We want to sell a cupcake carrier to home bakers who take their cakes to school fairs, offices and birthdays. It has to hold 24 iced cupcakes in ordinary paper cases (50 mm across the base, 70 mm across the top, 35 mm high), up to 60 mm tall with icing and 100 g each. They mustn't slide about, and people need to get them in and out without putting their fingers in the icing. You should be able to see the cakes from outside. Plenty of people only bake a dozen, and they won't want to carry the full-size box for that. It should also take a flat cake of 280 x 200 x 70 mm.

You carry it in one hand, so leave 30 mm of finger room over an 80 mm palm. Empty, it should weigh no more than 1.3 kg. Nothing may let go at twice the full weight, because people swing these things and bump them on stairs. Whatever holds it shut should take 10 to 30 N to open or close: easy for a thumb, but not so light that a knock does it. Put away, it has to fit a cupboard shelf 400 mm wide and 300 mm deep, with 210 mm of headroom.

It gets washed in hot water at the sink, and everything has to meet the EU rules for plastics in contact with food (10/2011). It should keep dust and flies out, but needn't be watertight. We expect to sell 100,000 a year, and it mustn't cost us more than €6 each, packed. How you make it and who makes it is up to you.

**Design reasoning**

**Fitting 24 cakes on the shelf**

The case tops are 70 mm wide, so a single layer of 6 x 4 is at least 420 mm long, and the shelf allows 400. A layer of 5 x 5 is 350 mm deep, against 300. Three layers of eight fail on height. Each needs 60 mm of cake and about 12 mm of floor and support, and 3 x 72 is 216 mm before there is a lid. That leaves two layers of twelve, four by three.

I make each layer its own box, with the floor of the upper one closing the lower one. Both boxes are the same moulding, and one of them with the lid carries a dozen. A tall box with a shelf inside would need fewer latches, but a baker with a dozen would still carry all of it.

Rings moulded into the box floor would save pieces. They would also spoil the floor for a flat cake, and a hand would have to reach 80 mm down between cakes that stand 3 mm apart. So the rings go on a loose tray with a handle at each end. The user fills it on the table and lowers it in.

**What the hand pulls on**

Full, at the mass limit, the carrier weighs 24 x 0.1 + 1.3 = 3.7 kg. Twice that is 73 N, and I design for 74 N.

One choice is a long bail that reaches down to the bottom box and relieves everything above. It would fit two layers and be the wrong length for one. I put the handle on the lid instead and let the load run down through latches: lid to upper box, upper box to lower box. The upper pair then carries nearly everything, 37 N a latch.

A snap rim all round would save the latches. But the handle bows the lid upward, which starts the same peeling that a thumb uses to open it. A latch separates holding from opening.

There is one latch at each short end of each box, four in all. There they stand about 100 mm from the handle's pins, against 128 mm on the long sides, and the long sides stay clear to look through. The price is that the lid's long edges aren't held down.

**A latch that the load pulls shut**

Each latch is a flap 122 mm wide on three 3.5 mm bars moulded into the box's rim. It swings up, and two pads in its windows spring over two lugs on the piece above. The noses of the lugs lie about 1.5 mm further from the pivot than the pads, and this is the click. Once shut, the pads bear 1 mm outside the pivot line, so a lifting load turns the flap inward.

Each pad carries 18.5 N. The lid's lug is 2.8 mm thick and is loaded 5.8 mm from its root. If only the 8 mm of width under the pad worked, the stress would be 18.5 x 5.8 / (8 x 2.8² / 6) = 10 MPa. The middle bar spans 22.8 mm. With half the latch's load spread along it, it sees 18.5 x 22.8 / 8 / 4.2 = 12.5 MPa. The plastic yields at about 27 MPa.

**Handle and lid**

A fixed handle would bring the height to 231 mm, over the shelf's 210. So the arch folds into a recess in the lid, and a finger dish under the grip lets the user lift it out. Its two 5 mm pins point inward into eyes in the lid. A load draws the legs together and the pins further in.

With the load spread over an 80 mm palm, the grip's bending moment is about 37 x (71 - 20) = 1,890 N·mm. Its 10 x 10 mm channel section has a modulus of about 125 mm³, which gives 15 MPa. Each pin sees 37 x 3 / 12.3 = 9 MPa.

The lid will bow. I estimate that its long edges rise 4 to 5 mm at 74 N, still to be tested. An inner lip 13 mm deep therefore reaches into the box and stays there. It also guides the lid on.

**Stacking**

The foot of each box steps in by 1.5 mm and enters the mouth below with about 0.5 mm a side. Ten outside ribs and the four lugs end 7.5 mm above the box's underside, and these ends stand on the lip below. Each layer adds 82 mm.

**One plastic, six tools**

Every piece is food-contact polypropylene, clarified for boxes, lid and latches, and pink for the rest. It bends far enough for all the snaps, stands hot water and is cheap. It is also light. The carrier comes to 1.15 kg at 0.90 g/cm³, and the same volume of polystyrene at 1.05 would weigh 1.34 kg, over the limit. Polystyrene is also brittle for snaps.

At 100,000 a year I injection-mould everything. Thermoformed boxes would have cheaper tools, but a formed sheet can't include the pivot bars and lugs, which would become extra pieces to fix on, and the €6 speaks against that handwork.

- **Box:** 1.6 mm walls with 1.5 degrees of draft. The tool parts at the pivot bars, and a slide at each end forms the tops of the lugs and the wall above them.
- **Lid:** panel, recess and trough share a 2 mm wall, so that they shrink alike. The skirt is left out behind the latches, where the core rises under the lugs. The core also reaches up through the handle's eyes, so there is no slide.
- **Latch:** moulded flat. The cavity reaches through the backs of the outer forks to form their barbs.
- **Carry handle:** moulded flat, with the pins on the parting line and the back cored out between ribs.
- **Tray:** a 1.5 mm plate with drafted rings above and ribs below.
- **Tray handle:** moulded flat, with the hooks in the plane of the arch, so it needs no slide.

Boxes, lid and tray are gated in the middle. Under box and tray a round rib keeps the cut sprue off the surface below. There are no bought parts: no screws, metal pins, springs or seals.

**Putting it together**

Two handles push into each tray until they click. A tray goes into the lower box, the second box on top, and the second tray into that. The carry handle is pressed down on the lid, where bevels on its pins spread the arch by 7 to 8 mm until they spring into the eyes. The lid goes on. Each latch is then pushed in upright over its lugs until its forks snap onto their bars.

**Check against the brief**

- **24 cupcakes, 60 mm tall: held in place, headroom to be tested.** A case wedges about 7 mm deep in its 53.5 mm ring, which stops it sliding, and its base stands about 3 mm above the plate. The tightest place, under the upper box's sprue rib, leaves 69 mm. That lets the loaded floor above sag by 9 mm at most, which is to be measured. If it sags further, the box needs a stiffer floor or more height.
- **In and out without touching the icing: to be tested.** The trays lift out, but a tray handle stands only 6 mm from the middle case, so the fingers must reach in between the cases. I estimate that a full tray sags about 4 mm when lifted. A hard outward push on a tray handle could bend it while the tray is out of the box. Before release its feet must be stiffened against that, and its hooks' hold on a full tray worked out. If fingers still meet icing, its top bar must move up or outward.
- **A dozen alone: met** with one box and the lid.
- **Flat cake: met.** The floor takes about 318 x 234 mm, with 79 mm of height in the lower box and 84 mm under the lid, where no loaded floor hangs over the cake. Nothing helps to lift the cake out.
- **Visible cakes: met** through clear walls and lid.
- **Finger room: met,** 34 mm against 30 at the ends of an 80 mm palm and more in the middle. Let go, the handle only balances upright or falls back.
- **Mass: met,** 1.15 kg against 1.3.
- **Shelf: met,** 356 x 256 mm, and 187 mm high over the latch tops with the handle folded, against 400 x 300 and 210.
- **Twice the full weight: to be tested.** The sums above leave a factor of 1.8 on yield in the grip, and more in the lugs, bars and pins.
- **10 to 30 N at the latches: missed in part.** I estimate 12.5 N to open a lower latch and 16 N an upper one, but 7 to 23 N across the tolerances. Shutting takes only 4 to 9 N. A light shut doesn't weaken the hold, but a latch that opens at 7 N may yield to a knock. Before latch, box and lid are released, the pads and lugs must change, within closer tolerances, until both forces stay between 10 and 30 N. The model doesn't have this change yet: it still has the pads and lugs that give the forces above. The harder snap will strain lugs and bars more. All of it needs samples. A shut latch has a little play and no preload, so it may rattle.
- **Dust and flies: met for flies** by overlapping rims. Dust is to be tested, since a slot of about 0.5 mm stays open round the upper box's foot. Liquid can get through.
- **Food contact and hot washing: to be tested,** on both the clear and the pink grades. The lid's flatness is to be measured on the first shots, since its raised rim is thinner than its panel.
- **€6: not costed.** It is served by one cheap resin, one tool for both boxes, one latch for all four places and snaps in place of hardware. Resin, moulding, tools, assembly and packing must be priced before the tools are ordered.

design.py (build123d, millimetres) builds the pieces and their assembly, and ends with product, the parts list, where each made piece names the folder of its shop programs. Its other words: bodies: what moves as one, the first standing still; joins: how the copies of a body hold; joints: a tree, each at 0 in the pose drawn; holds_by: the pair that keeps a setting, or hand, or load; stops: copies that meet at the end of a range; order: each copy with the way it comes from, and how far; show: about six seconds of the product at work; carries: the load of its use; yearly: how many are made in a year; spec: the ratings, loads, sizes and flows of such a product.

FILE: design.py
"""Two-tier cupcake carrier: two bins, a lid with a folding handle, four latches, two trays with plug-in handles. All moulded in PP."""
from collections import namedtuple
from math import radians, tan

from build123d import *


LENGTH, WIDTH, CORNER = 340, 256, 22  # over the bin's flange
TIER = 82
WALL = 1.6
DRAFT, RIB_DRAFT = 1, 0.6
ROOT_R, LOADED_R = 0.4, 0.8  # inside corners, and those that carry the box; the roots of ribs are left sharp
RIM_X, RIM_Y = LENGTH / 2, WIDTH / 2
FLAT_X = 150  # where the floors meet the wall sections

# Bin
BIN_DRAFT = 1.5
FLOOR_Z = 1.2  # the foot beads keep the floor and the sprue's stub off the table
BEAD_X, BEAD_W = 156, 1.6
STEP_Z, STEP_X, STEP_IN, FOOT_R = 6.5, 163.6, 1.5, 2.5
STEP_H = 2.5  # the step slopes, so that the foot centres itself in the bin below, and the tray in the foot
SEAT_Z = 7.5  # ribs and lugs stand on the lip of the bin below
LIP_Z = TIER + SEAT_Z
FLANGE_Z, FLANGE_H, FLANGE_R = 83, 6.5, 1
SIDE_RIB_PITCH, END_RIB_Y = 107, 80
RIB_X, RIB_H, RIB_FOOT_W, RIB_TOP_W, RIB_FLANK, RIB_LEAN = 165.7, 2.2, 1.4, 2.8, 0.8, 0.8
GUSSETS, GUSSET_PITCH, GUSSET_T = 6, 54, 1
BAND_W, BAND_T = 30, 0.4
SPRUE_D, SPRUE_RING_D = 4, 14

# Latch, its pivot and its lugs
PIVOT_X = RIM_X
PIVOT_Z = FLANGE_Z - FLANGE_R
BAR_D, BORE_D, THROAT = 3.5, 4.1, 2.9
THROAT_Z = -(BORE_D**2 - THROAT**2) ** 0.5 / 2
LATCH_Z = PIVOT_Z + (BORE_D - BAR_D) / 2 - 0.05  # shut, the latch is drawn up against its bars
CLIP_W, LEAD_IN = 5, 1.6
KNUCKLE_R = 4.1
CHEEK_T, CHEEK_R, MIDDLE_PLAY, FORK_PLAY = 2, 3, 0.4, 0.9  # the forks tilt and draw in as the latch bows
LATCH_W, LATCH_TOP_W, LATCH_H, LATCH_T, LATCH_R = 122, 106, 23, 2.4, 20
FLARE_Y, FLARE, FLARE_R = 14, 35, 8
LATCH_BEAD_W, LATCH_BEAD_H = 2, 0.6
WINDOW_W, WINDOW_H, WINDOW_R, WINDOW_RIM = 35, 12, 4, 1.5
LUG_Y, LUG_W, LUG_H, LUG_X, NOSE_R = 28.5, 28, 2.8, 176.5, 0.7
STOP_T, STOP_H = 1.6, 3.2
PAD_W, PAD_L, PAD_LAND, PAD_RAMP = 8, 3.6, 0.4, 33
PAD_Y = LIP_Z + LUG_H - LATCH_Z
PLAY = 0.1
FORK_W = LATCH_W / 2 - LUG_Y - WINDOW_W / 2
FORK_XS = [side * (LATCH_W - FORK_W) / 2 for side in (1, -1)]
LEGS = [(0, 2 * LUG_Y - WINDOW_W, MIDDLE_PLAY), *[(x, FORK_W, FORK_PLAY) for x in FORK_XS]]  # middle, width, play
LATCH_GAP, SHELF_W = LATCH_W + 2 * FORK_PLAY + CHEEK_T, WINDOW_W - 2 * FORK_PLAY - CHEEK_T

# Lid: z = 0 lies on the bin's lip
SKIRT_X, SKIRT_H = 166.2, 6.2
PLUG_X, PLUG_H, PLUG_LEAD = 163.5, 13, 2  # an inner lip stiffens the rim, leads the lid on, and stays in the bin when the lid bows
FENCE_X, FENCE_Z = 165.2, 12.5
GAP_X = LUG_X + 1  # the core carries each lug's whole underside, and parts from the cavity beyond its nose
PANEL_T = 2  # panel, recess and trough have one wall, so that the lid shrinks evenly and lies flat
PLUG_T = 2.4  # at its root; the tapered inner lip shrinks with the panel, and keeps the rim from curling
TROUGH_Z = WALL - PANEL_T
PANEL_L, PANEL_W, PANEL_R, PANEL_DRAFT, PANEL_EDGE = 294, 212, 9, 5, 3
CROWN_Z, CROWN_RX, CROWN_RY = 13.8, 5000, 1800
LID_RIB_T, LID_RIB_L, LID_RIB_DROP, LID_RIB_PITCH, LID_RIB_Y = 1.2, 24, 5, 82.5, 62
RECESS_X, RECESS_FRONT, RECESS_BACK, RECESS_BEND, RECESS_DRAFT = 87.5, 7.5, 55, 5, 2
RECESS_R, RECESS_EDGE, EAR_X, EAR_BACK = 3, 0.8, 72, 38
SILL_X, SILL_W, SILL_T, SHUT_OFF = 73.6, 8.6, 2.6, 3
DISH_Y, DISH_Z, DISH_RX, DISH_RY, DISH_FRONT = 30, 0, 220, 130, 35  # it runs under the folded grip
GATE_MARK_D, GATE_MARK_H = 5, 0.6
GATE_Z = DISH_Z + DISH_Y**2 / 2 / DISH_RY + GATE_MARK_H + 0.2

# Carry handle: its origin lies on the pivot
SPAN, RISE, GRIP_H, GRIP_W, GRIP_R = 160, 52, 10, 10, 2.4
LEG_T, LEG_H = 6, 10
GRIP_WALL, GRIP_RIBS, GRIP_RIB_T, GRIP_RIB_PITCH = 2, 5, 1.2, 28
PIN_D, PIN_L, PIN_TIP, EYE_D = 5, 6, 0.8, 5.3
HANDLE_Z = PANEL_T + GRIP_W / 2 + 0.2

# Tray
TRAY_L, TRAY_W, TRAY_R, TRAY_H, TRAY_T = 318, 234, 14, 12, 1.5
PLATE_Z = 5.3
COLUMNS, ROWS, RING_PITCH, RING_D, RING_H = 4, 3, 73, 56, 9.5
RING_BORE = 53.5  # a standard paper case (50 mm at its base, 70 at its top) sinks 7 mm in and is gripped by its taper
NOTCH_MOUTH, NOTCH_FLOOR, NOTCH_DEPTH, NOTCH_R = 36, 18, 12, 3
BORDER_T, TRAY_RIB_T, TRAY_RIB_Y = 2, 1.1, (0, LUG_Y, 87, 102)
SOCKET_PLAY, COLLAR_T = 0.1, 1.8

# Tray handle: its origin lies between its shoulders
BAIL_W, BAIL_TOP_W, BAIL_H, BAIL_R = 142, 133, 40, 14
OPENING_W, OPENING_TOP_W, OPENING_H, OPENING_R = 110, 107, 27, 7
BAIL_FOOT_T, BAIL_TOP_T, BAIL_EDGE = 8.5, 6.5, 0.6
SLOT_PITCH, SLOT_Y, SLOT_L, SLOT_H = 98, 36, 10, 2.5
TENON_L, TENON_T, HOOK, HOOK_PLAY = 11.5, 6.3, 0.9, 0.3
FINGER_W, SLIT_W, SLIT_TOP = 2.8, 1.3, 5
FOOT_RIB_X, FOOT_RIB_T, FOOT_RIB_TOP = (60.4, 65), 1.2, 24
BAIL_X = TRAY_L / 2 - BORDER_T - SOCKET_PLAY - TENON_T


def lean(height, angle=DRAFT):
    return height * tan(radians(angle))


def wall_x(z):
    """The outside of the bin's end wall."""
    return STEP_X + lean(z - STEP_Z, BIN_DRAFT)


def outline(*corners):
    """A face from corners (u, v) or (u, v, radius)."""
    with BuildSketch(mode=Mode.PRIVATE) as face:
        with BuildLine():
            Polyline([c[:2] for c in corners], close=True)
        make_face()
        for c in corners:
            if len(c) == 3:
                fillet(face.vertices().sort_by_distance(c[:2])[0], c[2])
    return face.sketch


def drafted(sketch, start, end, angle=DRAFT):
    """The sketch extruded from z = start to end; its sides lean in by angle, or out if that is negative."""
    neutral = Plane((0, 0, start), z_dir=(0, 0, end - start))
    prisms = [Solid.extrude(Pos(0, 0, start) * face, (0, 0, end - start)) for face in sketch.faces()]
    return Part([p.draft([f for f in p.faces() if abs(f.normal_at().Z) < 0.5], neutral, angle) for p in prisms])


def pocket(sketch, floor, mouth, radius=ROOT_R, angle=DRAFT):
    """The room of a pocket that widens from its rounded floor to its mouth."""
    rooms = drafted(sketch, floor, mouth, -angle).solids()
    return Part([room.fillet(radius, room.edges().filter_by_position(Axis.Z, floor - 0.01, floor + 0.01)) for room in rooms])


def both_sides(*corners):
    """The corners of one half, followed by their mirror image in u."""
    return [*corners, *[(-c[0], *c[1:]) for c in reversed(corners)]]


def on_rim(xs, ys):
    """Places along the long sides and the ends; each turns a feature of the +X end to face outward there."""
    return [Rot(0, 0, turn) * Pos(out - RIM_X, along) for turns, out, row in (((90, 270), RIM_Y, xs), ((0, 180), RIM_X, ys)) for turn in turns for along in row]


def all_round(*corners):
    """A section (x, z) through the end wall, run round the four sides and corners."""
    x, y = RIM_X - CORNER, RIM_Y - CORNER
    section = Plane.XZ * outline(*corners)
    with BuildPart(mode=Mode.PRIVATE) as ring:
        extrude(section, y, dir=(0, 1, 0))
        revolve(Pos(0, y) * section, Axis((x, y, 0), (0, 0, 1)), 90)
        extrude(Pos(0, y - x) * Rot(0, 0, 90) * section, x, dir=(1, 0, 0))
        mirror(about=Plane.XZ)
        mirror(about=Plane.YZ)
    return ring.part


def floor_plate(z, thickness):
    with BuildPart(mode=Mode.PRIVATE) as plate:
        with BuildSketch(Plane.XY.offset(z)):
            inset = RIM_X - FLAT_X
            RectangleRounded(LENGTH - 2 * inset, WIDTH - 2 * inset, CORNER - inset)
        extrude(amount=thickness)
    return plate.part


def sprue_ring():
    """A round rib that keeps the cut end of a sprue off the ground."""
    with BuildSketch(mode=Mode.PRIVATE) as ring:
        Circle(SPRUE_RING_D / 2)
        Circle(SPRUE_RING_D / 2 - TRAY_RIB_T, mode=Mode.SUBTRACT)
    return ring.sketch


def lug(root, angle):
    """A plain tab on the wall at x = root, z = 0 at its underside. Its nose lies further from the pivot than the shut latch's pad, which has to spring over it."""
    back, stop = root - WALL / 2, PIVOT_X + LATCH_T / 2 - PAD_L
    with BuildPart(mode=Mode.PRIVATE) as part:
        add(drafted(outline((back, -LUG_W / 2), (LUG_X + 1, 1 - LUG_W / 2), (LUG_X + 1, LUG_W / 2 - 1), (back, LUG_W / 2)), 0, 2 * LUG_H, angle))
        with BuildSketch(Plane.XZ):
            heel = LUG_H + lean(PIVOT_X - root, RIB_DRAFT)
            add(outline((back, 0), (LUG_X, 0), (LUG_X - lean(LUG_H, angle), LUG_H - lean(LUG_X - PIVOT_X, RIB_DRAFT), NOSE_R), (root, heel, LOADED_R), (root - PLAY, heel + 1), (back, heel + 1)))
        extrude(amount=LUG_W, both=True, mode=Mode.INTERSECT)
        # A gusset stops the latch upright
        with BuildPart():
            add(drafted(outline((back, -STOP_T / 2 - PLAY), (stop, -STOP_T / 2), (stop, STOP_T / 2), (back, STOP_T / 2 + PLAY)), LUG_H / 2, LUG_H + 2 * STOP_H))
            split(bisect_by=Plane((stop, 0, LUG_H + STOP_H), z_dir=(1, 0, 2)), keep=Keep.BOTTOM)
    return part.part


def cheek():
    """A bracket that holds the latch's pivot bar."""
    root, tip, low = wall_x(PIVOT_Z) - WALL / 2, PIVOT_X + CHEEK_R + PLAY, FLANGE_Z - FLANGE_H
    with BuildPart(mode=Mode.PRIVATE) as part:
        plan = outline((root, -CHEEK_T / 2 - 0.2), (tip, -CHEEK_T / 2), (tip, CHEEK_T / 2), (root, CHEEK_T / 2 + 0.2))
        add([drafted(plan, PIVOT_Z, PIVOT_Z + way * 2 * FLANGE_H) for way in (1, -1)])
        with BuildSketch(Plane.XZ):
            add(outline((root, low - 3), (wall_x(low) - 0.2, low - 3), (wall_x(low), low - 1, LOADED_R), (PIVOT_X - 1, low - 0.2), (PIVOT_X + CHEEK_R / 2, PIVOT_Z - CHEEK_R * 0.8), (PIVOT_X, FLANGE_Z), (root, FLANGE_Z)))
            with Locations((PIVOT_X, PIVOT_Z)):
                Circle(CHEEK_R)
        extrude(amount=CHEEK_T, both=True, mode=Mode.INTERSECT)
    return part.part


def make_bin():
    foot, inner_step = STEP_X - STEP_IN, STEP_Z + WALL / 4
    root, under, low = wall_x(PIVOT_Z) - WALL / 2, FLANGE_Z - WALL, FLANGE_Z - FLANGE_H
    cheeks = [y + side * (w / 2 + play + CHEEK_T / 2) for y, w, play in LEGS for side in (1, -1)]
    with BuildPart() as part:
        # Flange with a turned-down edge, broken off at each end for the latch
        add(all_round((root, FLANGE_Z), (RIM_X, FLANGE_Z, FLANGE_R), (RIM_X - lean(FLANGE_H), low), (RIM_X - WALL + lean(FLANGE_H), low), (RIM_X - WALL, under, ROOT_R), (root, under)))
        Box(2 * LENGTH, LATCH_GAP, 4 * TIER, mode=Mode.SUBTRACT)
        # Foot bead, stepped foot, wall and lip
        add(all_round((FLAT_X, FLOOR_Z), (BEAD_X - BEAD_W / 2, FLOOR_Z), (BEAD_X - BEAD_W / 4, 0), (BEAD_X + BEAD_W / 4, 0), (BEAD_X + BEAD_W / 2, FLOOR_Z),
                      (foot - lean(STEP_H, BIN_DRAFT), FLOOR_Z, FOOT_R), (foot, STEP_Z - STEP_H, 0.8), (STEP_X, STEP_Z, 0.8), (wall_x(PIVOT_Z), PIVOT_Z),
                      (wall_x(PIVOT_Z) - lean(LIP_Z - PIVOT_Z), LIP_Z, 0.3), (wall_x(LIP_Z) - WALL, LIP_Z, 0.3), (wall_x(inner_step) - WALL, inner_step, 0.8),
                      (foot - WALL, inner_step - STEP_H, 0.8), (foot - WALL - lean(STEP_H, BIN_DRAFT), FLOOR_Z + WALL, FOOT_R - WALL), (FLAT_X, FLOOR_Z + WALL)))
        add(floor_plate(FLOOR_Z, WALL))
        add(drafted(sprue_ring(), FLOOR_Z, 0))
        # Upright ribs; their feet are the stacking seat
        with BuildPart(mode=Mode.PRIVATE) as rib:
            for z, x, w in ((SEAT_Z, RIB_X, RIB_FOOT_W), (PIVOT_Z, RIB_X + RIB_LEAN, RIB_TOP_W)):
                with BuildSketch(Plane.XY.offset(z)):
                    add(outline((x - RIB_H, -w / 2 - RIB_FLANK), (x, -w / 2), (x, w / 2), (x - RIB_H, w / 2 + RIB_FLANK)))
            loft()
        with Locations(on_rim((-SIDE_RIB_PITCH, 0, SIDE_RIB_PITCH), (-END_RIB_Y, END_RIB_Y))):
            add(rib.part)
        with BuildSketch(mode=Mode.PRIVATE) as gusset, Locations((root, 0)):
            Rectangle(RIM_X - WALL / 2 - root, GUSSET_T, align=(Align.MIN, Align.CENTER))
        with Locations(on_rim([(k - (GUSSETS - 1) / 2) * GUSSET_PITCH for k in range(GUSSETS)], ())):
            add(drafted(gusset.sketch, PIVOT_Z, low))
        # A shallow band runs from each lug up to a shelf between the latch's legs
        with BuildPart(mode=Mode.PRIVATE) as catch:
            with BuildSketch(Plane.XZ):
                add(outline((wall_x(SEAT_Z) - BAND_T, SEAT_Z), (wall_x(SEAT_Z) + BAND_T, SEAT_Z), (wall_x(PIVOT_Z) + BAND_T, PIVOT_Z), (wall_x(PIVOT_Z) - BAND_T, PIVOT_Z)))
            extrude(amount=BAND_W / 2, both=True)
            with BuildSketch(Plane.XZ):
                add(outline((root, FLANGE_Z), (RIM_X, FLANGE_Z, FLANGE_R), (RIM_X, under + 0.1), (root, under - 0.1)))
            extrude(amount=SHELF_W / 2, both=True)
            with Locations((0, 0, SEAT_Z)):
                add(lug(wall_x(SEAT_Z + LUG_H) + BAND_T, -DRAFT))
        with Locations(on_rim((), (-LUG_Y, LUG_Y))):
            add(catch.part)
        # Three pivot bars at each end, each between two cheeks
        with Locations(on_rim((), cheeks)):
            add(cheek())
        for y, w, play in LEGS:
            with Locations(on_rim((), [y])), Locations((PIVOT_X, 0, PIVOT_Z)):
                Cylinder(BAR_D / 2, w + 2 * play + CHEEK_T, rotation=(90, 0, 0))
    return part.part


def dome(rx, ry, length, width, depth):
    """A block under a surface that is curved both ways and has its top at the origin."""
    sag = width**2 / 8 / ry
    with BuildPart(mode=Mode.PRIVATE) as part:
        for x in (-length / 2, 0, length / 2):
            with BuildSketch(Plane((x, 0, -x**2 / 2 / rx), (0, 1, 0), (1, 0, 0))):
                with BuildLine():
                    Bezier((-width / 2, -sag), (0, sag), (width / 2, -sag))
                    Polyline((width / 2, -sag), (width / 2, -depth), (-width / 2, -depth), (-width / 2, -sag))
                make_face()
        loft()
    return part.part


def arch(x, foot, bend, top):
    """The area under an arch: upright sides at +-x from foot to bend, then an arc through top."""
    with BuildSketch(mode=Mode.PRIVATE) as face:
        with BuildLine():
            Polyline((-x, bend), (-x, foot), (x, foot), (x, bend))
            ThreePointArc((x, bend), (0, top), (-x, bend))
        make_face()
        fillet(face.vertices().group_by(Axis.Y)[-1], 10)
    return face.sketch


def dish(inset):
    """The room of the finger dish; with an inset, its wall too."""
    with BuildPart(mode=Mode.PRIVATE) as part:
        with Locations(Pos(0, DISH_Y, DISH_Z - inset) * Rot(180, 0, 0)):
            add(dome(DISH_RX + inset, DISH_RY + inset, 2 * RECESS_X, 2 * (DISH_Y + DISH_FRONT), 3 * CROWN_Z))
        extrude(arch(RECESS_X - 2, -2 * DISH_FRONT, RECESS_BEND, RECESS_BACK - 1.5), 2 * CROWN_Z, both=True, mode=Mode.INTERSECT)
    return part.part


def panel(inset):
    """The lid's crowned panel with the recess for the handle; with an inset, the room under it."""
    foot = inset - lean(2 * inset, PANEL_DRAFT)
    with BuildPart(mode=Mode.PRIVATE) as part:
        with BuildSketch(mode=Mode.PRIVATE) as plan:
            RectangleRounded(PANEL_L - 2 * foot, PANEL_W - 2 * foot, PANEL_R - foot)
        add(drafted(plan.sketch, -2 * inset, 2 * CROWN_Z, PANEL_DRAFT))
        with Locations((0, 0, CROWN_Z - inset)):
            add(dome(CROWN_RX - inset, CROWN_RY - inset, LENGTH, WIDTH, 3 * CROWN_Z), mode=Mode.INTERSECT)
        fillet(part.faces().sort_by(Axis.Z)[-1].edges(), PANEL_EDGE - inset)
        with BuildSketch(mode=Mode.PRIVATE) as recess:
            add(arch(RECESS_X, -RECESS_FRONT, RECESS_BEND, RECESS_BACK))
            add(arch(EAR_X, -2 * RECESS_FRONT, RECESS_BEND + 2, EAR_BACK), mode=Mode.SUBTRACT)
            fillet(recess.vertices().group_by(Axis.Y)[0], RECESS_R)
            if inset:
                offset(amount=inset)
        add(pocket(recess.sketch, PANEL_T - inset, 2 * CROWN_Z, RECESS_EDGE + inset, RECESS_DRAFT), mode=Mode.SUBTRACT)
    return part.part


def eye_pegs():
    """The room of the core's two pegs, which form the upper halves of the handle's eyes and shut off on the sills."""
    back, front = EAR_X - 2 * PANEL_T, EAR_X + 0.3
    with BuildPart(mode=Mode.PRIVATE) as part:
        with BuildSketch(Plane.YZ.offset(back)):
            with Locations((0, HANDLE_Z)):
                Circle(EYE_D / 2)
            add(outline(*both_sides((EYE_D / 2, HANDLE_Z), (EYE_D / 2 + lean(HANDLE_Z + SKIRT_H), -SKIRT_H))))
        extrude(amount=3 * PANEL_T)
        split(bisect_by=Plane((front, 0, PANEL_T), z_dir=(1, 0, lean(1, SHUT_OFF))), keep=Keep.BOTTOM)
        mirror(about=Plane.YZ)
    return part.part


def skirt_gaps():
    """The skirt is left out behind the latches, where the core rises under the lugs and reaches past their noses."""
    with BuildSketch(mode=Mode.PRIVATE) as gaps, GridLocations(FENCE_X + GAP_X, 0, 2, 1):
        Rectangle(GAP_X - FENCE_X, LATCH_GAP + 2 * CHEEK_T)
    return drafted(gaps.sketch, 0, -SKIRT_H, -DRAFT)


def make_lid():
    fence, plug = lean(FENCE_Z - WALL), lean(PLUG_H, RIB_DRAFT)
    with BuildPart() as part:
        # Inner lip, skirt, step, raised rim and trough
        add(all_round((FLAT_X, TROUGH_Z), (PLUG_X - PLUG_T, TROUGH_Z, ROOT_R), (PLUG_X - PLUG_T + plug, -PLUG_H), (PLUG_X - WALL / 2, -PLUG_H), (PLUG_X - plug, PLUG_LEAD - PLUG_H), (PLUG_X, 0, 0.3),
                      (SKIRT_X, 0, 0.3), (SKIRT_X + lean(SKIRT_H), -SKIRT_H), (SKIRT_X + WALL + lean(SKIRT_H), -SKIRT_H), (SKIRT_X + WALL, WALL, 1.2),
                      (FENCE_X, WALL, 0.4), (FENCE_X - fence, FENCE_Z, 0.5), (FENCE_X - WALL + fence, FENCE_Z, 0.5), (FENCE_X - WALL, WALL, 0.4), (FLAT_X, WALL)))
        add(floor_plate(TROUGH_Z, PANEL_T))
        add(panel(0))
        with BuildPart(mode=Mode.PRIVATE) as rib:
            x = FENCE_X - WALL / 2
            with BuildSketch(Plane.XZ):
                add(outline((x, WALL), (x, FENCE_Z - 0.6), (x - LID_RIB_L, FENCE_Z - LID_RIB_DROP), (x - LID_RIB_L, WALL)))
            extrude(amount=LID_RIB_T / 2, both=True)
            draft(rib.faces().filter_by(Axis.Y), Plane.XY.offset(WALL), RIB_DRAFT)
        corners = [Pos(sx * (RIM_X - CORNER), sy * (RIM_Y - CORNER)) * Rot(0, 0, sy * (90 - 45 * sx)) * Pos(CORNER - RIM_X, 0) for sx in (1, -1) for sy in (1, -1)]
        behind_lugs = (-LUG_Y, LUG_Y)  # these tie the lugs to the panel
        with Locations(corners + on_rim((-LID_RIB_PITCH, 0, LID_RIB_PITCH), (-LID_RIB_Y, *behind_lugs, LID_RIB_Y))):
            add(rib.part)
        # The finger dish hangs a little below the trough
        Box(2 * RECESS_X, 2 * RECESS_X, 1.5 * PANEL_T, align=(Align.CENTER, Align.CENTER, Align.MAX))
        add([panel(PANEL_T) - dish(PANEL_T), dish(0)], mode=Mode.SUBTRACT)
        # A sill closes each eye under its pin, so that the recess doesn't drain into the bin
        with BuildSketch(mode=Mode.PRIVATE) as sills, GridLocations(2 * SILL_X - SILL_T, 0, 2, 1):
            Rectangle(SILL_T, SILL_W)
        add(drafted(sills.sketch, PANEL_T, HANDLE_Z))
        with Locations((0, 0, HANDLE_Z)), GridLocations(2 * SILL_X, 0, 2, 1):
            Cylinder(EYE_D / 2, 2 * SILL_T, rotation=(0, 90, 0), mode=Mode.SUBTRACT)
        add([eye_pegs(), skirt_gaps()], mode=Mode.SUBTRACT)
        with Locations(on_rim((), (-LUG_Y, LUG_Y))):
            add(lug(FENCE_X, DRAFT))
        with Locations((0, 0, GATE_Z)):
            Cylinder(GATE_MARK_D / 2, PANEL_T, align=(Align.CENTER, Align.CENTER, Align.MAX))
    return part.part

def clip_windows():
    """Openings behind the latch's clips, through which the mould forms their barbs."""
    with BuildSketch(mode=Mode.PRIVATE) as windows, Locations([(x, 0) for x in FORK_XS]):
        Rectangle(CLIP_W, BORE_D + 2 * PLAY)
    return drafted(windows.sketch, THROAT_Z, 2 * KNUCKLE_R, -DRAFT)


def under_flap(z):
    """All that lies inward of the latch's flared middle surface, moved outward by z."""
    bend = FLARE_Y - lean(z, FLARE / 2)
    with BuildPart(mode=Mode.PRIVATE) as part:
        with BuildSketch(Plane.YZ):
            add(outline((-LATCH_W, z), (bend, z, FLARE_R - z), (LATCH_W, z + lean(LATCH_W - bend, FLARE)), (LATCH_W, -LATCH_W), (-LATCH_W, -LATCH_W)))
        extrude(amount=LATCH_W, both=True)
    return part.part


def latch_windows():
    with BuildSketch(mode=Mode.PRIVATE) as windows, GridLocations(2 * LUG_Y, 0, 2, 1):
        RectangleRounded(WINDOW_W, 2 * WINDOW_H, WINDOW_R)
    return drafted(windows.sketch, LATCH_T, -LATCH_T, -DRAFT)


def make_latch():
    """x along the pivot, y up the flap, z outward. Its pads spring over the lugs' noses: lugs, rim and top bar each give a little."""
    half = LATCH_T / 2
    with BuildPart() as part:
        add(drafted(outline(*both_sides((LATCH_W / 2, 0), (LATCH_TOP_W / 2, LATCH_H, LATCH_R))), -half, LATCH_H))
        add(under_flap(half + LATCH_BEAD_H), mode=Mode.INTERSECT)
        add(under_flap(-half), mode=Mode.SUBTRACT)
        # A rounded bead runs round the outer face, and a rim round each window
        sides = [e for f in part.faces() if 0 < f.normal_at().Z < 0.1 and f.center().Y > 1 for e in f.edges()]
        fillet([e for f in part.faces() if f.normal_at().Z > 0.5 for e in f.edges() if e in sides], 0.7)
        with BuildSketch(mode=Mode.PRIVATE) as field:
            add(outline(*both_sides((LATCH_W / 2 - LATCH_BEAD_W, -1), (LATCH_TOP_W / 2 - LATCH_BEAD_W + 0.3, LATCH_H - LATCH_BEAD_W, LATCH_R - LATCH_BEAD_W))))
            with GridLocations(2 * LUG_Y, 0, 2, 1):
                RectangleRounded(WINDOW_W + 2 * WINDOW_RIM, 2 * (WINDOW_H + WINDOW_RIM), WINDOW_R + WINDOW_RIM, mode=Mode.SUBTRACT)
        add(drafted(field.sketch, 0, LATCH_H / 2, -DRAFT) - under_flap(half), mode=Mode.SUBTRACT)
        add(latch_windows(), mode=Mode.SUBTRACT)
        # A ramped pad on each window's top edge bears on the lug, just outside the pivot: the load draws the latch shut
        for x in (-LUG_Y, LUG_Y):
            with BuildSketch(Plane.YZ.offset(x)):
                add(outline((WINDOW_H + 1, half - PAD_L), (WINDOW_H + 1.5, 0), (WINDOW_H, half), (PAD_Y, half), (PAD_Y, half - PAD_LAND), (PAD_Y + lean(PAD_L - PAD_LAND, PAD_RAMP), half - PAD_L)))
            extrude(amount=PAD_W / 2, both=True)
        # All three legs end in forks that hook under the pivot bars; barbs in the outer two snap over them
        for x, w, _ in LEGS:
            with Locations((x, 0)):
                Cylinder(KNUCKLE_R, w, rotation=(0, 90, 0))
        with BuildSketch(Plane.YZ):
            Circle(BORE_D / 2)
            add(outline(*both_sides((BORE_D / 2, 0), (BORE_D / 2 + lean(KNUCKLE_R), -KNUCKLE_R))))
        extrude(amount=LATCH_W, both=True, mode=Mode.SUBTRACT)
        add(clip_windows(), mode=Mode.SUBTRACT)
        for x in FORK_XS:
            with BuildSketch(Plane.YZ.offset(x)):
                add(outline((BORE_D / 2 + 0.2, THROAT_Z), (THROAT / 2, THROAT_Z), (BORE_D / 2 + PLAY, THROAT_Z - LEAD_IN)))
                mirror(about=Plane.YZ)
            extrude(amount=CLIP_W / 2, both=True)
    return part.part


def make_carry_handle():
    """x along the pins, y up the arch, z toward the face that shows when it is folded."""
    outer, inner = SPAN / 2, SPAN / 2 - LEG_T
    with BuildPart() as part:
        with BuildSketch(mode=Mode.PRIVATE) as bow:
            add(arch(outer, -GRIP_W, LEG_H + 2, RISE))
            add(arch(inner, -2 * GRIP_W, LEG_H, RISE - GRIP_H), mode=Mode.SUBTRACT)
        add([drafted(bow.sketch, 0, way * GRIP_W / 2) for way in (1, -1)])
        for end, radius in ((-1, GRIP_R), (0, GRIP_WALL / 2)):
            fillet([e for e in part.edges().group_by(Axis.Z)[end] if e.center().Y > 0.5 - GRIP_W], radius)
        with BuildSketch(Plane.YZ):
            Circle(GRIP_W / 2)
            Rectangle(2 * RISE, 2 * GRIP_W, align=(Align.MIN, Align.CENTER))
        extrude(amount=SPAN, both=True, mode=Mode.INTERSECT)
        # Cored out from the back between cross ribs
        with BuildSketch(mode=Mode.PRIVATE) as pockets:
            add(arch(outer - GRIP_WALL, -GRIP_W / 5, LEG_H + 1.5, RISE - GRIP_WALL))
            add(arch(inner + GRIP_WALL, -GRIP_W, LEG_H + 0.5, RISE - GRIP_H + GRIP_WALL), mode=Mode.SUBTRACT)
            with GridLocations(GRIP_RIB_PITCH, 0, GRIP_RIBS, 1):
                Rectangle(GRIP_RIB_T, 2 * RISE, mode=Mode.SUBTRACT)
        add(drafted(pockets.sketch, -GRIP_W / 2, GRIP_W / 2 - GRIP_R), mode=Mode.SUBTRACT)
        # Inward pins. Pressed down on the lid's ears, their bevels spread the arch until they spring into the eyes
        with BuildPart():
            with BuildSketch(Plane.YZ.offset(inner - PIN_L)):
                Circle(PIN_D / 2)
            extrude(amount=PIN_L + 1)
            with BuildSketch():
                add(outline((inner - PIN_L, PIN_D / 2 - PIN_TIP), (inner - PIN_L, -PIN_D / 2), (EAR_X, -PIN_D / 2)))
            extrude(amount=PIN_D, both=True, mode=Mode.SUBTRACT)
            mirror(about=Plane.YZ)
    return part.part


def make_tray():
    x, top = TRAY_L / 2, PLATE_Z + TRAY_T
    notches = [(x - deep * NOTCH_DEPTH, y + w / 2, NOTCH_R) for y in (-LUG_Y, LUG_Y) for deep, w in ((0, -NOTCH_MOUTH), (1, -NOTCH_FLOOR), (1, NOTCH_FLOOR), (0, NOTCH_MOUTH))]
    plan = outline(*both_sides((x, -TRAY_W / 2, TRAY_R), *notches, (x, TRAY_W / 2, TRAY_R)))
    socket_l, socket_w = (BAIL_W - OPENING_W) / 2 + 2 * SOCKET_PLAY, TENON_T + 2 * SOCKET_PLAY
    sockets = GridLocations(2 * BAIL_X + TENON_T, (BAIL_W + OPENING_W) / 2, 2, 2).locations
    with BuildPart() as part:
        # A plate inside a border that stands up and down from it
        add([drafted(plan, PLATE_Z, TRAY_H), drafted(plan, PLATE_Z, 0)])
        with BuildSketch(mode=Mode.PRIVATE) as well:
            offset(plan, -BORDER_T)
        add([pocket(well.sketch, top, TRAY_H), pocket(well.sketch, PLATE_Z, 0)], mode=Mode.SUBTRACT)
        fillet(part.edges().group_by(Axis.Z)[-1], ROOT_R)
        with BuildPart(mode=Mode.PRIVATE) as ring:
            with BuildSketch(Plane.XZ):
                bore, outside = RING_BORE / 2, RING_D / 2
                add(outline((bore - 1, -1), (outside + 1, -1), (outside + 1, 0), (outside, 0, ROOT_R), (outside - lean(RING_H), RING_H, ROOT_R),
                            (bore + lean(RING_H), RING_H, ROOT_R), (bore, 0, ROOT_R), (bore - 1, 0)))
            revolve()
        with Locations((0, 0, top)), GridLocations(RING_PITCH, RING_PITCH, COLUMNS, ROWS):
            add(ring.part)
        # Ribs carry the plate on the bin's floor, and from handle to handle when it is lifted. Two flank each socket and leave room for the hook
        flanks = (OPENING_W / 2 - HOOK - 2 * TRAY_RIB_T, BAIL_W / 2 + HOOK_PLAY + TRAY_RIB_T / 2)
        with BuildSketch(mode=Mode.PRIVATE) as ribs:
            with GridLocations(RING_PITCH, 0, COLUMNS - 1, 1):
                Rectangle(TRAY_RIB_T, TRAY_W)
            with Locations([(0, side * y) for y in (*TRAY_RIB_Y, *flanks) for side in (1, -1)]):
                Rectangle(TRAY_L, TRAY_RIB_T)
            with GridLocations(2 * (BAIL_X - SOCKET_PLAY) - COLLAR_T, sum(flanks), 2, 2):
                Rectangle(COLLAR_T, flanks[1] - flanks[0])
            Circle(SPRUE_RING_D / 2 - TRAY_RIB_T / 2, mode=Mode.SUBTRACT)
            add(sprue_ring())
        with BuildPart():
            add(drafted(ribs.sketch, PLATE_Z, 0, RIB_DRAFT))
            extrude(offset(plan, -BORDER_T / 2, mode=Mode.PRIVATE), TRAY_H, both=True, mode=Mode.INTERSECT)
        # Sockets for the handles' feet
        with BuildSketch(mode=Mode.PRIVATE) as collars:
            with Locations(sockets):
                RectangleRounded(socket_w + 2 * COLLAR_T, socket_l + 2 * COLLAR_T, 1)
            Rectangle(TRAY_L - BORDER_T, TRAY_W, mode=Mode.INTERSECT)
        add(drafted(collars.sketch, top, TRAY_H))
        with BuildSketch(mode=Mode.PRIVATE) as holes, Locations(sockets):
            Rectangle(socket_w, socket_l)
        add([drafted(holes.sketch, PLATE_Z, TRAY_H, -RIB_DRAFT), drafted(holes.sketch, PLATE_Z, 0, -RIB_DRAFT)], mode=Mode.SUBTRACT)
    return part.part


def bail_outline(inset):
    """The tray handle's arch; with an inset, the channel between its flanges."""
    low = -TENON_L - inset
    outside = both_sides((BAIL_W / 2 - inset, low), (BAIL_W / 2 - inset, 0), (BAIL_TOP_W / 2 - inset, BAIL_H - inset, BAIL_R - inset))
    inside = both_sides((OPENING_W / 2 + inset, low), (OPENING_W / 2 + inset, 0), (OPENING_TOP_W / 2 + inset, OPENING_H + inset, OPENING_R + inset))
    return outline(*outside, *reversed(inside))


def make_tray_handle():
    """x across the arch, y up, z outward from the flat face."""
    hook_y = PLATE_Z - TRAY_H - HOOK_PLAY
    with BuildPart() as part:
        add([drafted(bail_outline(0), BAIL_EDGE, BAIL_FOOT_T), drafted(bail_outline(0), BAIL_EDGE, 0, 35)])
        add(drafted(bail_outline(WALL), WALL, BAIL_FOOT_T, -DRAFT), mode=Mode.SUBTRACT)
        # Ribs stiffen the feet against a push on the top bar
        with BuildPart(mode=Mode.PRIVATE) as rib:
            with BuildSketch(Plane.YZ):
                add(outline((0.3 - TENON_L, WALL), (0.5 - TENON_L, TENON_T), (SLIT_TOP, TENON_T), (FOOT_RIB_TOP, WALL)))
            extrude(amount=FOOT_RIB_T / 2, both=True)
            draft(rib.faces().filter_by(Axis.X), Plane.XY.offset(WALL), RIB_DRAFT)
        with Locations([(side * x, 0) for x in FOOT_RIB_X for side in (1, -1)]):
            add(rib.part)
        # A slit frees a finger on each foot, whose hook catches under the tray's plate
        with BuildSketch(mode=Mode.PRIVATE) as hooks:
            add(outline((OPENING_W / 2 + 1, hook_y), (OPENING_W / 2 - HOOK, hook_y), (OPENING_W / 2 - HOOK, hook_y - 0.6), (OPENING_W / 2 + 0.2, -TENON_L), (OPENING_W / 2 + 1, -TENON_L)))
            mirror(about=Plane.YZ)
        add(drafted(hooks.sketch, BAIL_EDGE, TENON_T))
        with BuildSketch():
            with Locations((0, SLIT_TOP)), GridLocations(OPENING_W + 2 * FINGER_W + SLIT_W, 0, 2, 1):
                RectangleRounded(SLIT_W, 2 * TENON_L, SLIT_W / 3, align=(Align.CENTER, Align.MAX))
            with Locations((0, SLOT_Y)), GridLocations(SLOT_PITCH, 0, 2, 1):
                Rectangle(SLOT_L, SLOT_H)
        extrude(amount=WALL, mode=Mode.SUBTRACT)
        # The flanges taper upward, and step down to the tenons at the shoulders
        with BuildSketch(Plane.YZ):
            add(outline((-TENON_L, 0), (BAIL_H, 0), (BAIL_H, BAIL_TOP_T), (0, BAIL_FOOT_T - 0.1), (0, TENON_T), (1 - TENON_L, TENON_T), (-TENON_L, TENON_T - 0.6)))
        extrude(amount=BAIL_W, both=True, mode=Mode.INTERSECT)
    return part.part


LID_Z, TRAY_Z = TIER + LIP_Z, FLOOR_Z + WALL
UPRIGHT = Rot(0, 0, 90) * Rot(90, 0, 0)  # stands a piece that is moulded flat against the +X end

if __name__ == "__main__":
    bin_, lid, latch, carry_handle, tray, tray_handle = make_bin(), make_lid(), make_latch(), make_carry_handle(), make_tray(), make_tray_handle()
    ends = [Pos(0, 0, z) * Rot(0, 0, turn) for z in (0, TIER) for turn in (0, 180)]
    assembly = Compound(children=[
        Location((0, 0, 0)) * bin_,  # Bin-1
        Location((0, 0, TIER)) * bin_,  # Bin-2
        Location((0, 0, LID_Z)) * lid,  # Lid-1
        Location((0, 0, LID_Z + HANDLE_Z), (90, 0, 0)) * carry_handle,  # Carry handle-1
        *[end * Pos(PIVOT_X, 0, LATCH_Z) * UPRIGHT * latch for end in ends],  # Latch
        *[Pos(0, 0, z + TRAY_Z) * tray for z in (0, TIER)],  # Tray
        *[end * Pos(BAIL_X, 0, TRAY_Z + TRAY_H) * UPRIGHT * tray_handle for end in ends],  # Tray handle
    ])

PINK = "#f2a6c0 plastic"
UP = [0, 0, 1]
Catch = namedtuple("Catch", "name copy body on holds side z")
LATCHES = [Catch("lower right latch", "Latch-1", "lower bin", "Bin-1", "Bin-2", 1, 0), Catch("lower left latch", "Latch-2", "lower bin", "Bin-1", "Bin-2", -1, 0),
           Catch("upper right latch", "Latch-3", "upper bin", "Bin-2", "Lid-1", 1, TIER), Catch("upper left latch", "Latch-4", "upper bin", "Bin-2", "Lid-1", -1, TIER)]
LATCH_SWING, HANDLE_SWING = [0, 172], [-90, 20]
LOWER_OPEN, UPPER_OPEN = ({c.name: LATCH_SWING[1] for c in pair} for pair in (LATCHES[:2], LATCHES[2:]))


def pivot(c):
    return {"at": [c.side * PIVOT_X, 0, c.z + PIVOT_Z], "axis": [0, c.side, 0]}


def lift(name, on, z, height, after):
    # Nothing guides it beyond the rim: it is lifted off freely and put aside
    return {"name": name, "type": "slide", "on": on, "moves": name, "at": [0, 0, z], "axis": UP, "range": [0, height], "comes_out": True, "holds_by": "hand", "after": after}


product = {
    "name": "Two-tier cupcake carrier",
    "yearly": 100000,
    "pieces": {  # food-contact PP throughout, a clarified random copolymer for the clear pieces
        "Bin": {"folder": "bin", "material": "PP", "finish": "clear"},
        "Lid": {"folder": "lid", "material": "PP", "finish": "clear"},
        "Latch": {"folder": "latch", "material": "PP", "finish": "clear"},
        "Carry handle": {"folder": "carry_handle", "material": "PP", "finish": PINK},
        "Tray": {"folder": "tray", "material": "PP", "finish": PINK},
        "Tray handle": {"folder": "tray_handle", "material": "PP", "finish": PINK},
    },
    "bodies": {
        "lower bin": ["Bin-1"], "upper bin": ["Bin-2"], "lid": ["Lid-1"], "handle": ["Carry handle-1"],
        "lower tray": ["Tray-1", "Tray handle-1", "Tray handle-2"], "upper tray": ["Tray-2", "Tray handle-3", "Tray handle-4"],
        **{c.name: [c.copy] for c in LATCHES},
    },
    # Once they have snapped in, the carry handle's pins and the latches' forks turn freely
    "joins": [["Carry handle-1", "Lid-1", "snap"], *[[c.copy, c.on, "snap"] for c in LATCHES], *[[f"Tray handle-{k + 1}", f"Tray-{k // 2 + 1}", "snap"] for k in range(4)]],
    "joints": [
        lift("upper bin", "lower bin", LIP_Z, 120, LOWER_OPEN),
        lift("lid", "upper bin", LID_Z, 120, UPPER_OPEN),
        lift("lower tray", "lower bin", TRAY_Z, 100, {**LOWER_OPEN, "upper bin": 120}),
        lift("upper tray", "upper bin", TIER + TRAY_Z, 100, {**UPPER_OPEN, "lid": 120}),
        # Upright, the handle only balances: let go, it falls into its recess or leans on the recess's front wall
        {"name": "handle", "type": "hinge", "on": "lid", "moves": "handle", "at": [0, 0, LID_Z + HANDLE_Z], "axis": [1, 0, 0], "range": HANDLE_SWING, "holds_by": "posed"},
        # In the first 40 degrees of its swing the latch is sprung over its lugs
        *[{"name": c.name, "type": "hinge", "on": c.body, "moves": c.name, **pivot(c), "range": LATCH_SWING, "holds_by": [c.copy, c.holds]} for c in LATCHES],
    ],
    "stops": [*[{"joint": "handle", "at": angle, "between": ["Carry handle-1", "Lid-1"]} for angle in HANDLE_SWING],
              *[{"joint": c.name, "at": angle, "between": [c.copy, other]} for c in LATCHES for angle, other in zip(LATCH_SWING, (c.holds, c.on))]],
    "order": [
        {"put": ["Bin-1"]},
        {"group": "lower insert", "steps": [{"put": ["Tray-1"]}, {"put": ["Tray handle-1", "Tray handle-2"], "from": UP, "travel": 20}]},
        {"put": ["@lower insert"], "from": UP, "travel": 100},
        {"put": ["Bin-2"], "from": UP, "travel": 30},
        {"group": "upper insert", "steps": [{"put": ["Tray-2"]}, {"put": ["Tray handle-3", "Tray handle-4"], "from": UP, "travel": 20}]},
        {"put": ["@upper insert"], "from": UP, "travel": 100},
        {"group": "cover", "steps": [{"put": ["Lid-1"]}, {"put": ["Carry handle-1"], "from": UP, "travel": 20}]},
        {"put": ["@cover"], "from": UP, "travel": 30},
        # Each latch is pushed upright over the lugs until its forks snap onto their bars
        *[{"put": [c.copy], "from": [c.side, 0, 0], "travel": 15} for c in LATCHES],
    ],
    "show": [
        {"move": UPPER_OPEN, "seconds": 0.6},
        {"move": {"lid": 120}, "seconds": 0.7},
        {"move": {"upper tray": 95}, "seconds": 0.7},
        {"move": {"upper tray": 0, "lid": 0}, "seconds": 0.8},
        {"move": {**dict.fromkeys(UPPER_OPEN, 0), **LOWER_OPEN}, "seconds": 0.6},
        {"move": {"upper bin": 120}, "seconds": 0.7},
        {"move": {"lower tray": 60}, "seconds": 0.5},
        {"move": {"lower tray": 0, "upper bin": 0}, "seconds": 0.7},
        {"move": {**dict.fromkeys(LOWER_OPEN, 0), "handle": -90}, "seconds": 0.6},
        {"move": {"handle": 0}, "seconds": 0.5},
    ],
    "carries": [{"on": [f"Tray-{k}"], "newtons": 12} for k in (1, 2)],  # twelve iced cupcakes on each
    "spec": {"size": [356, 256, 231], "grams": 1150, "loads": [{"on": "Carry handle-1", "newtons": 74, "way": UP, "at": [0, 0, LID_Z + HANDLE_Z + RISE - GRIP_H]}]},
}
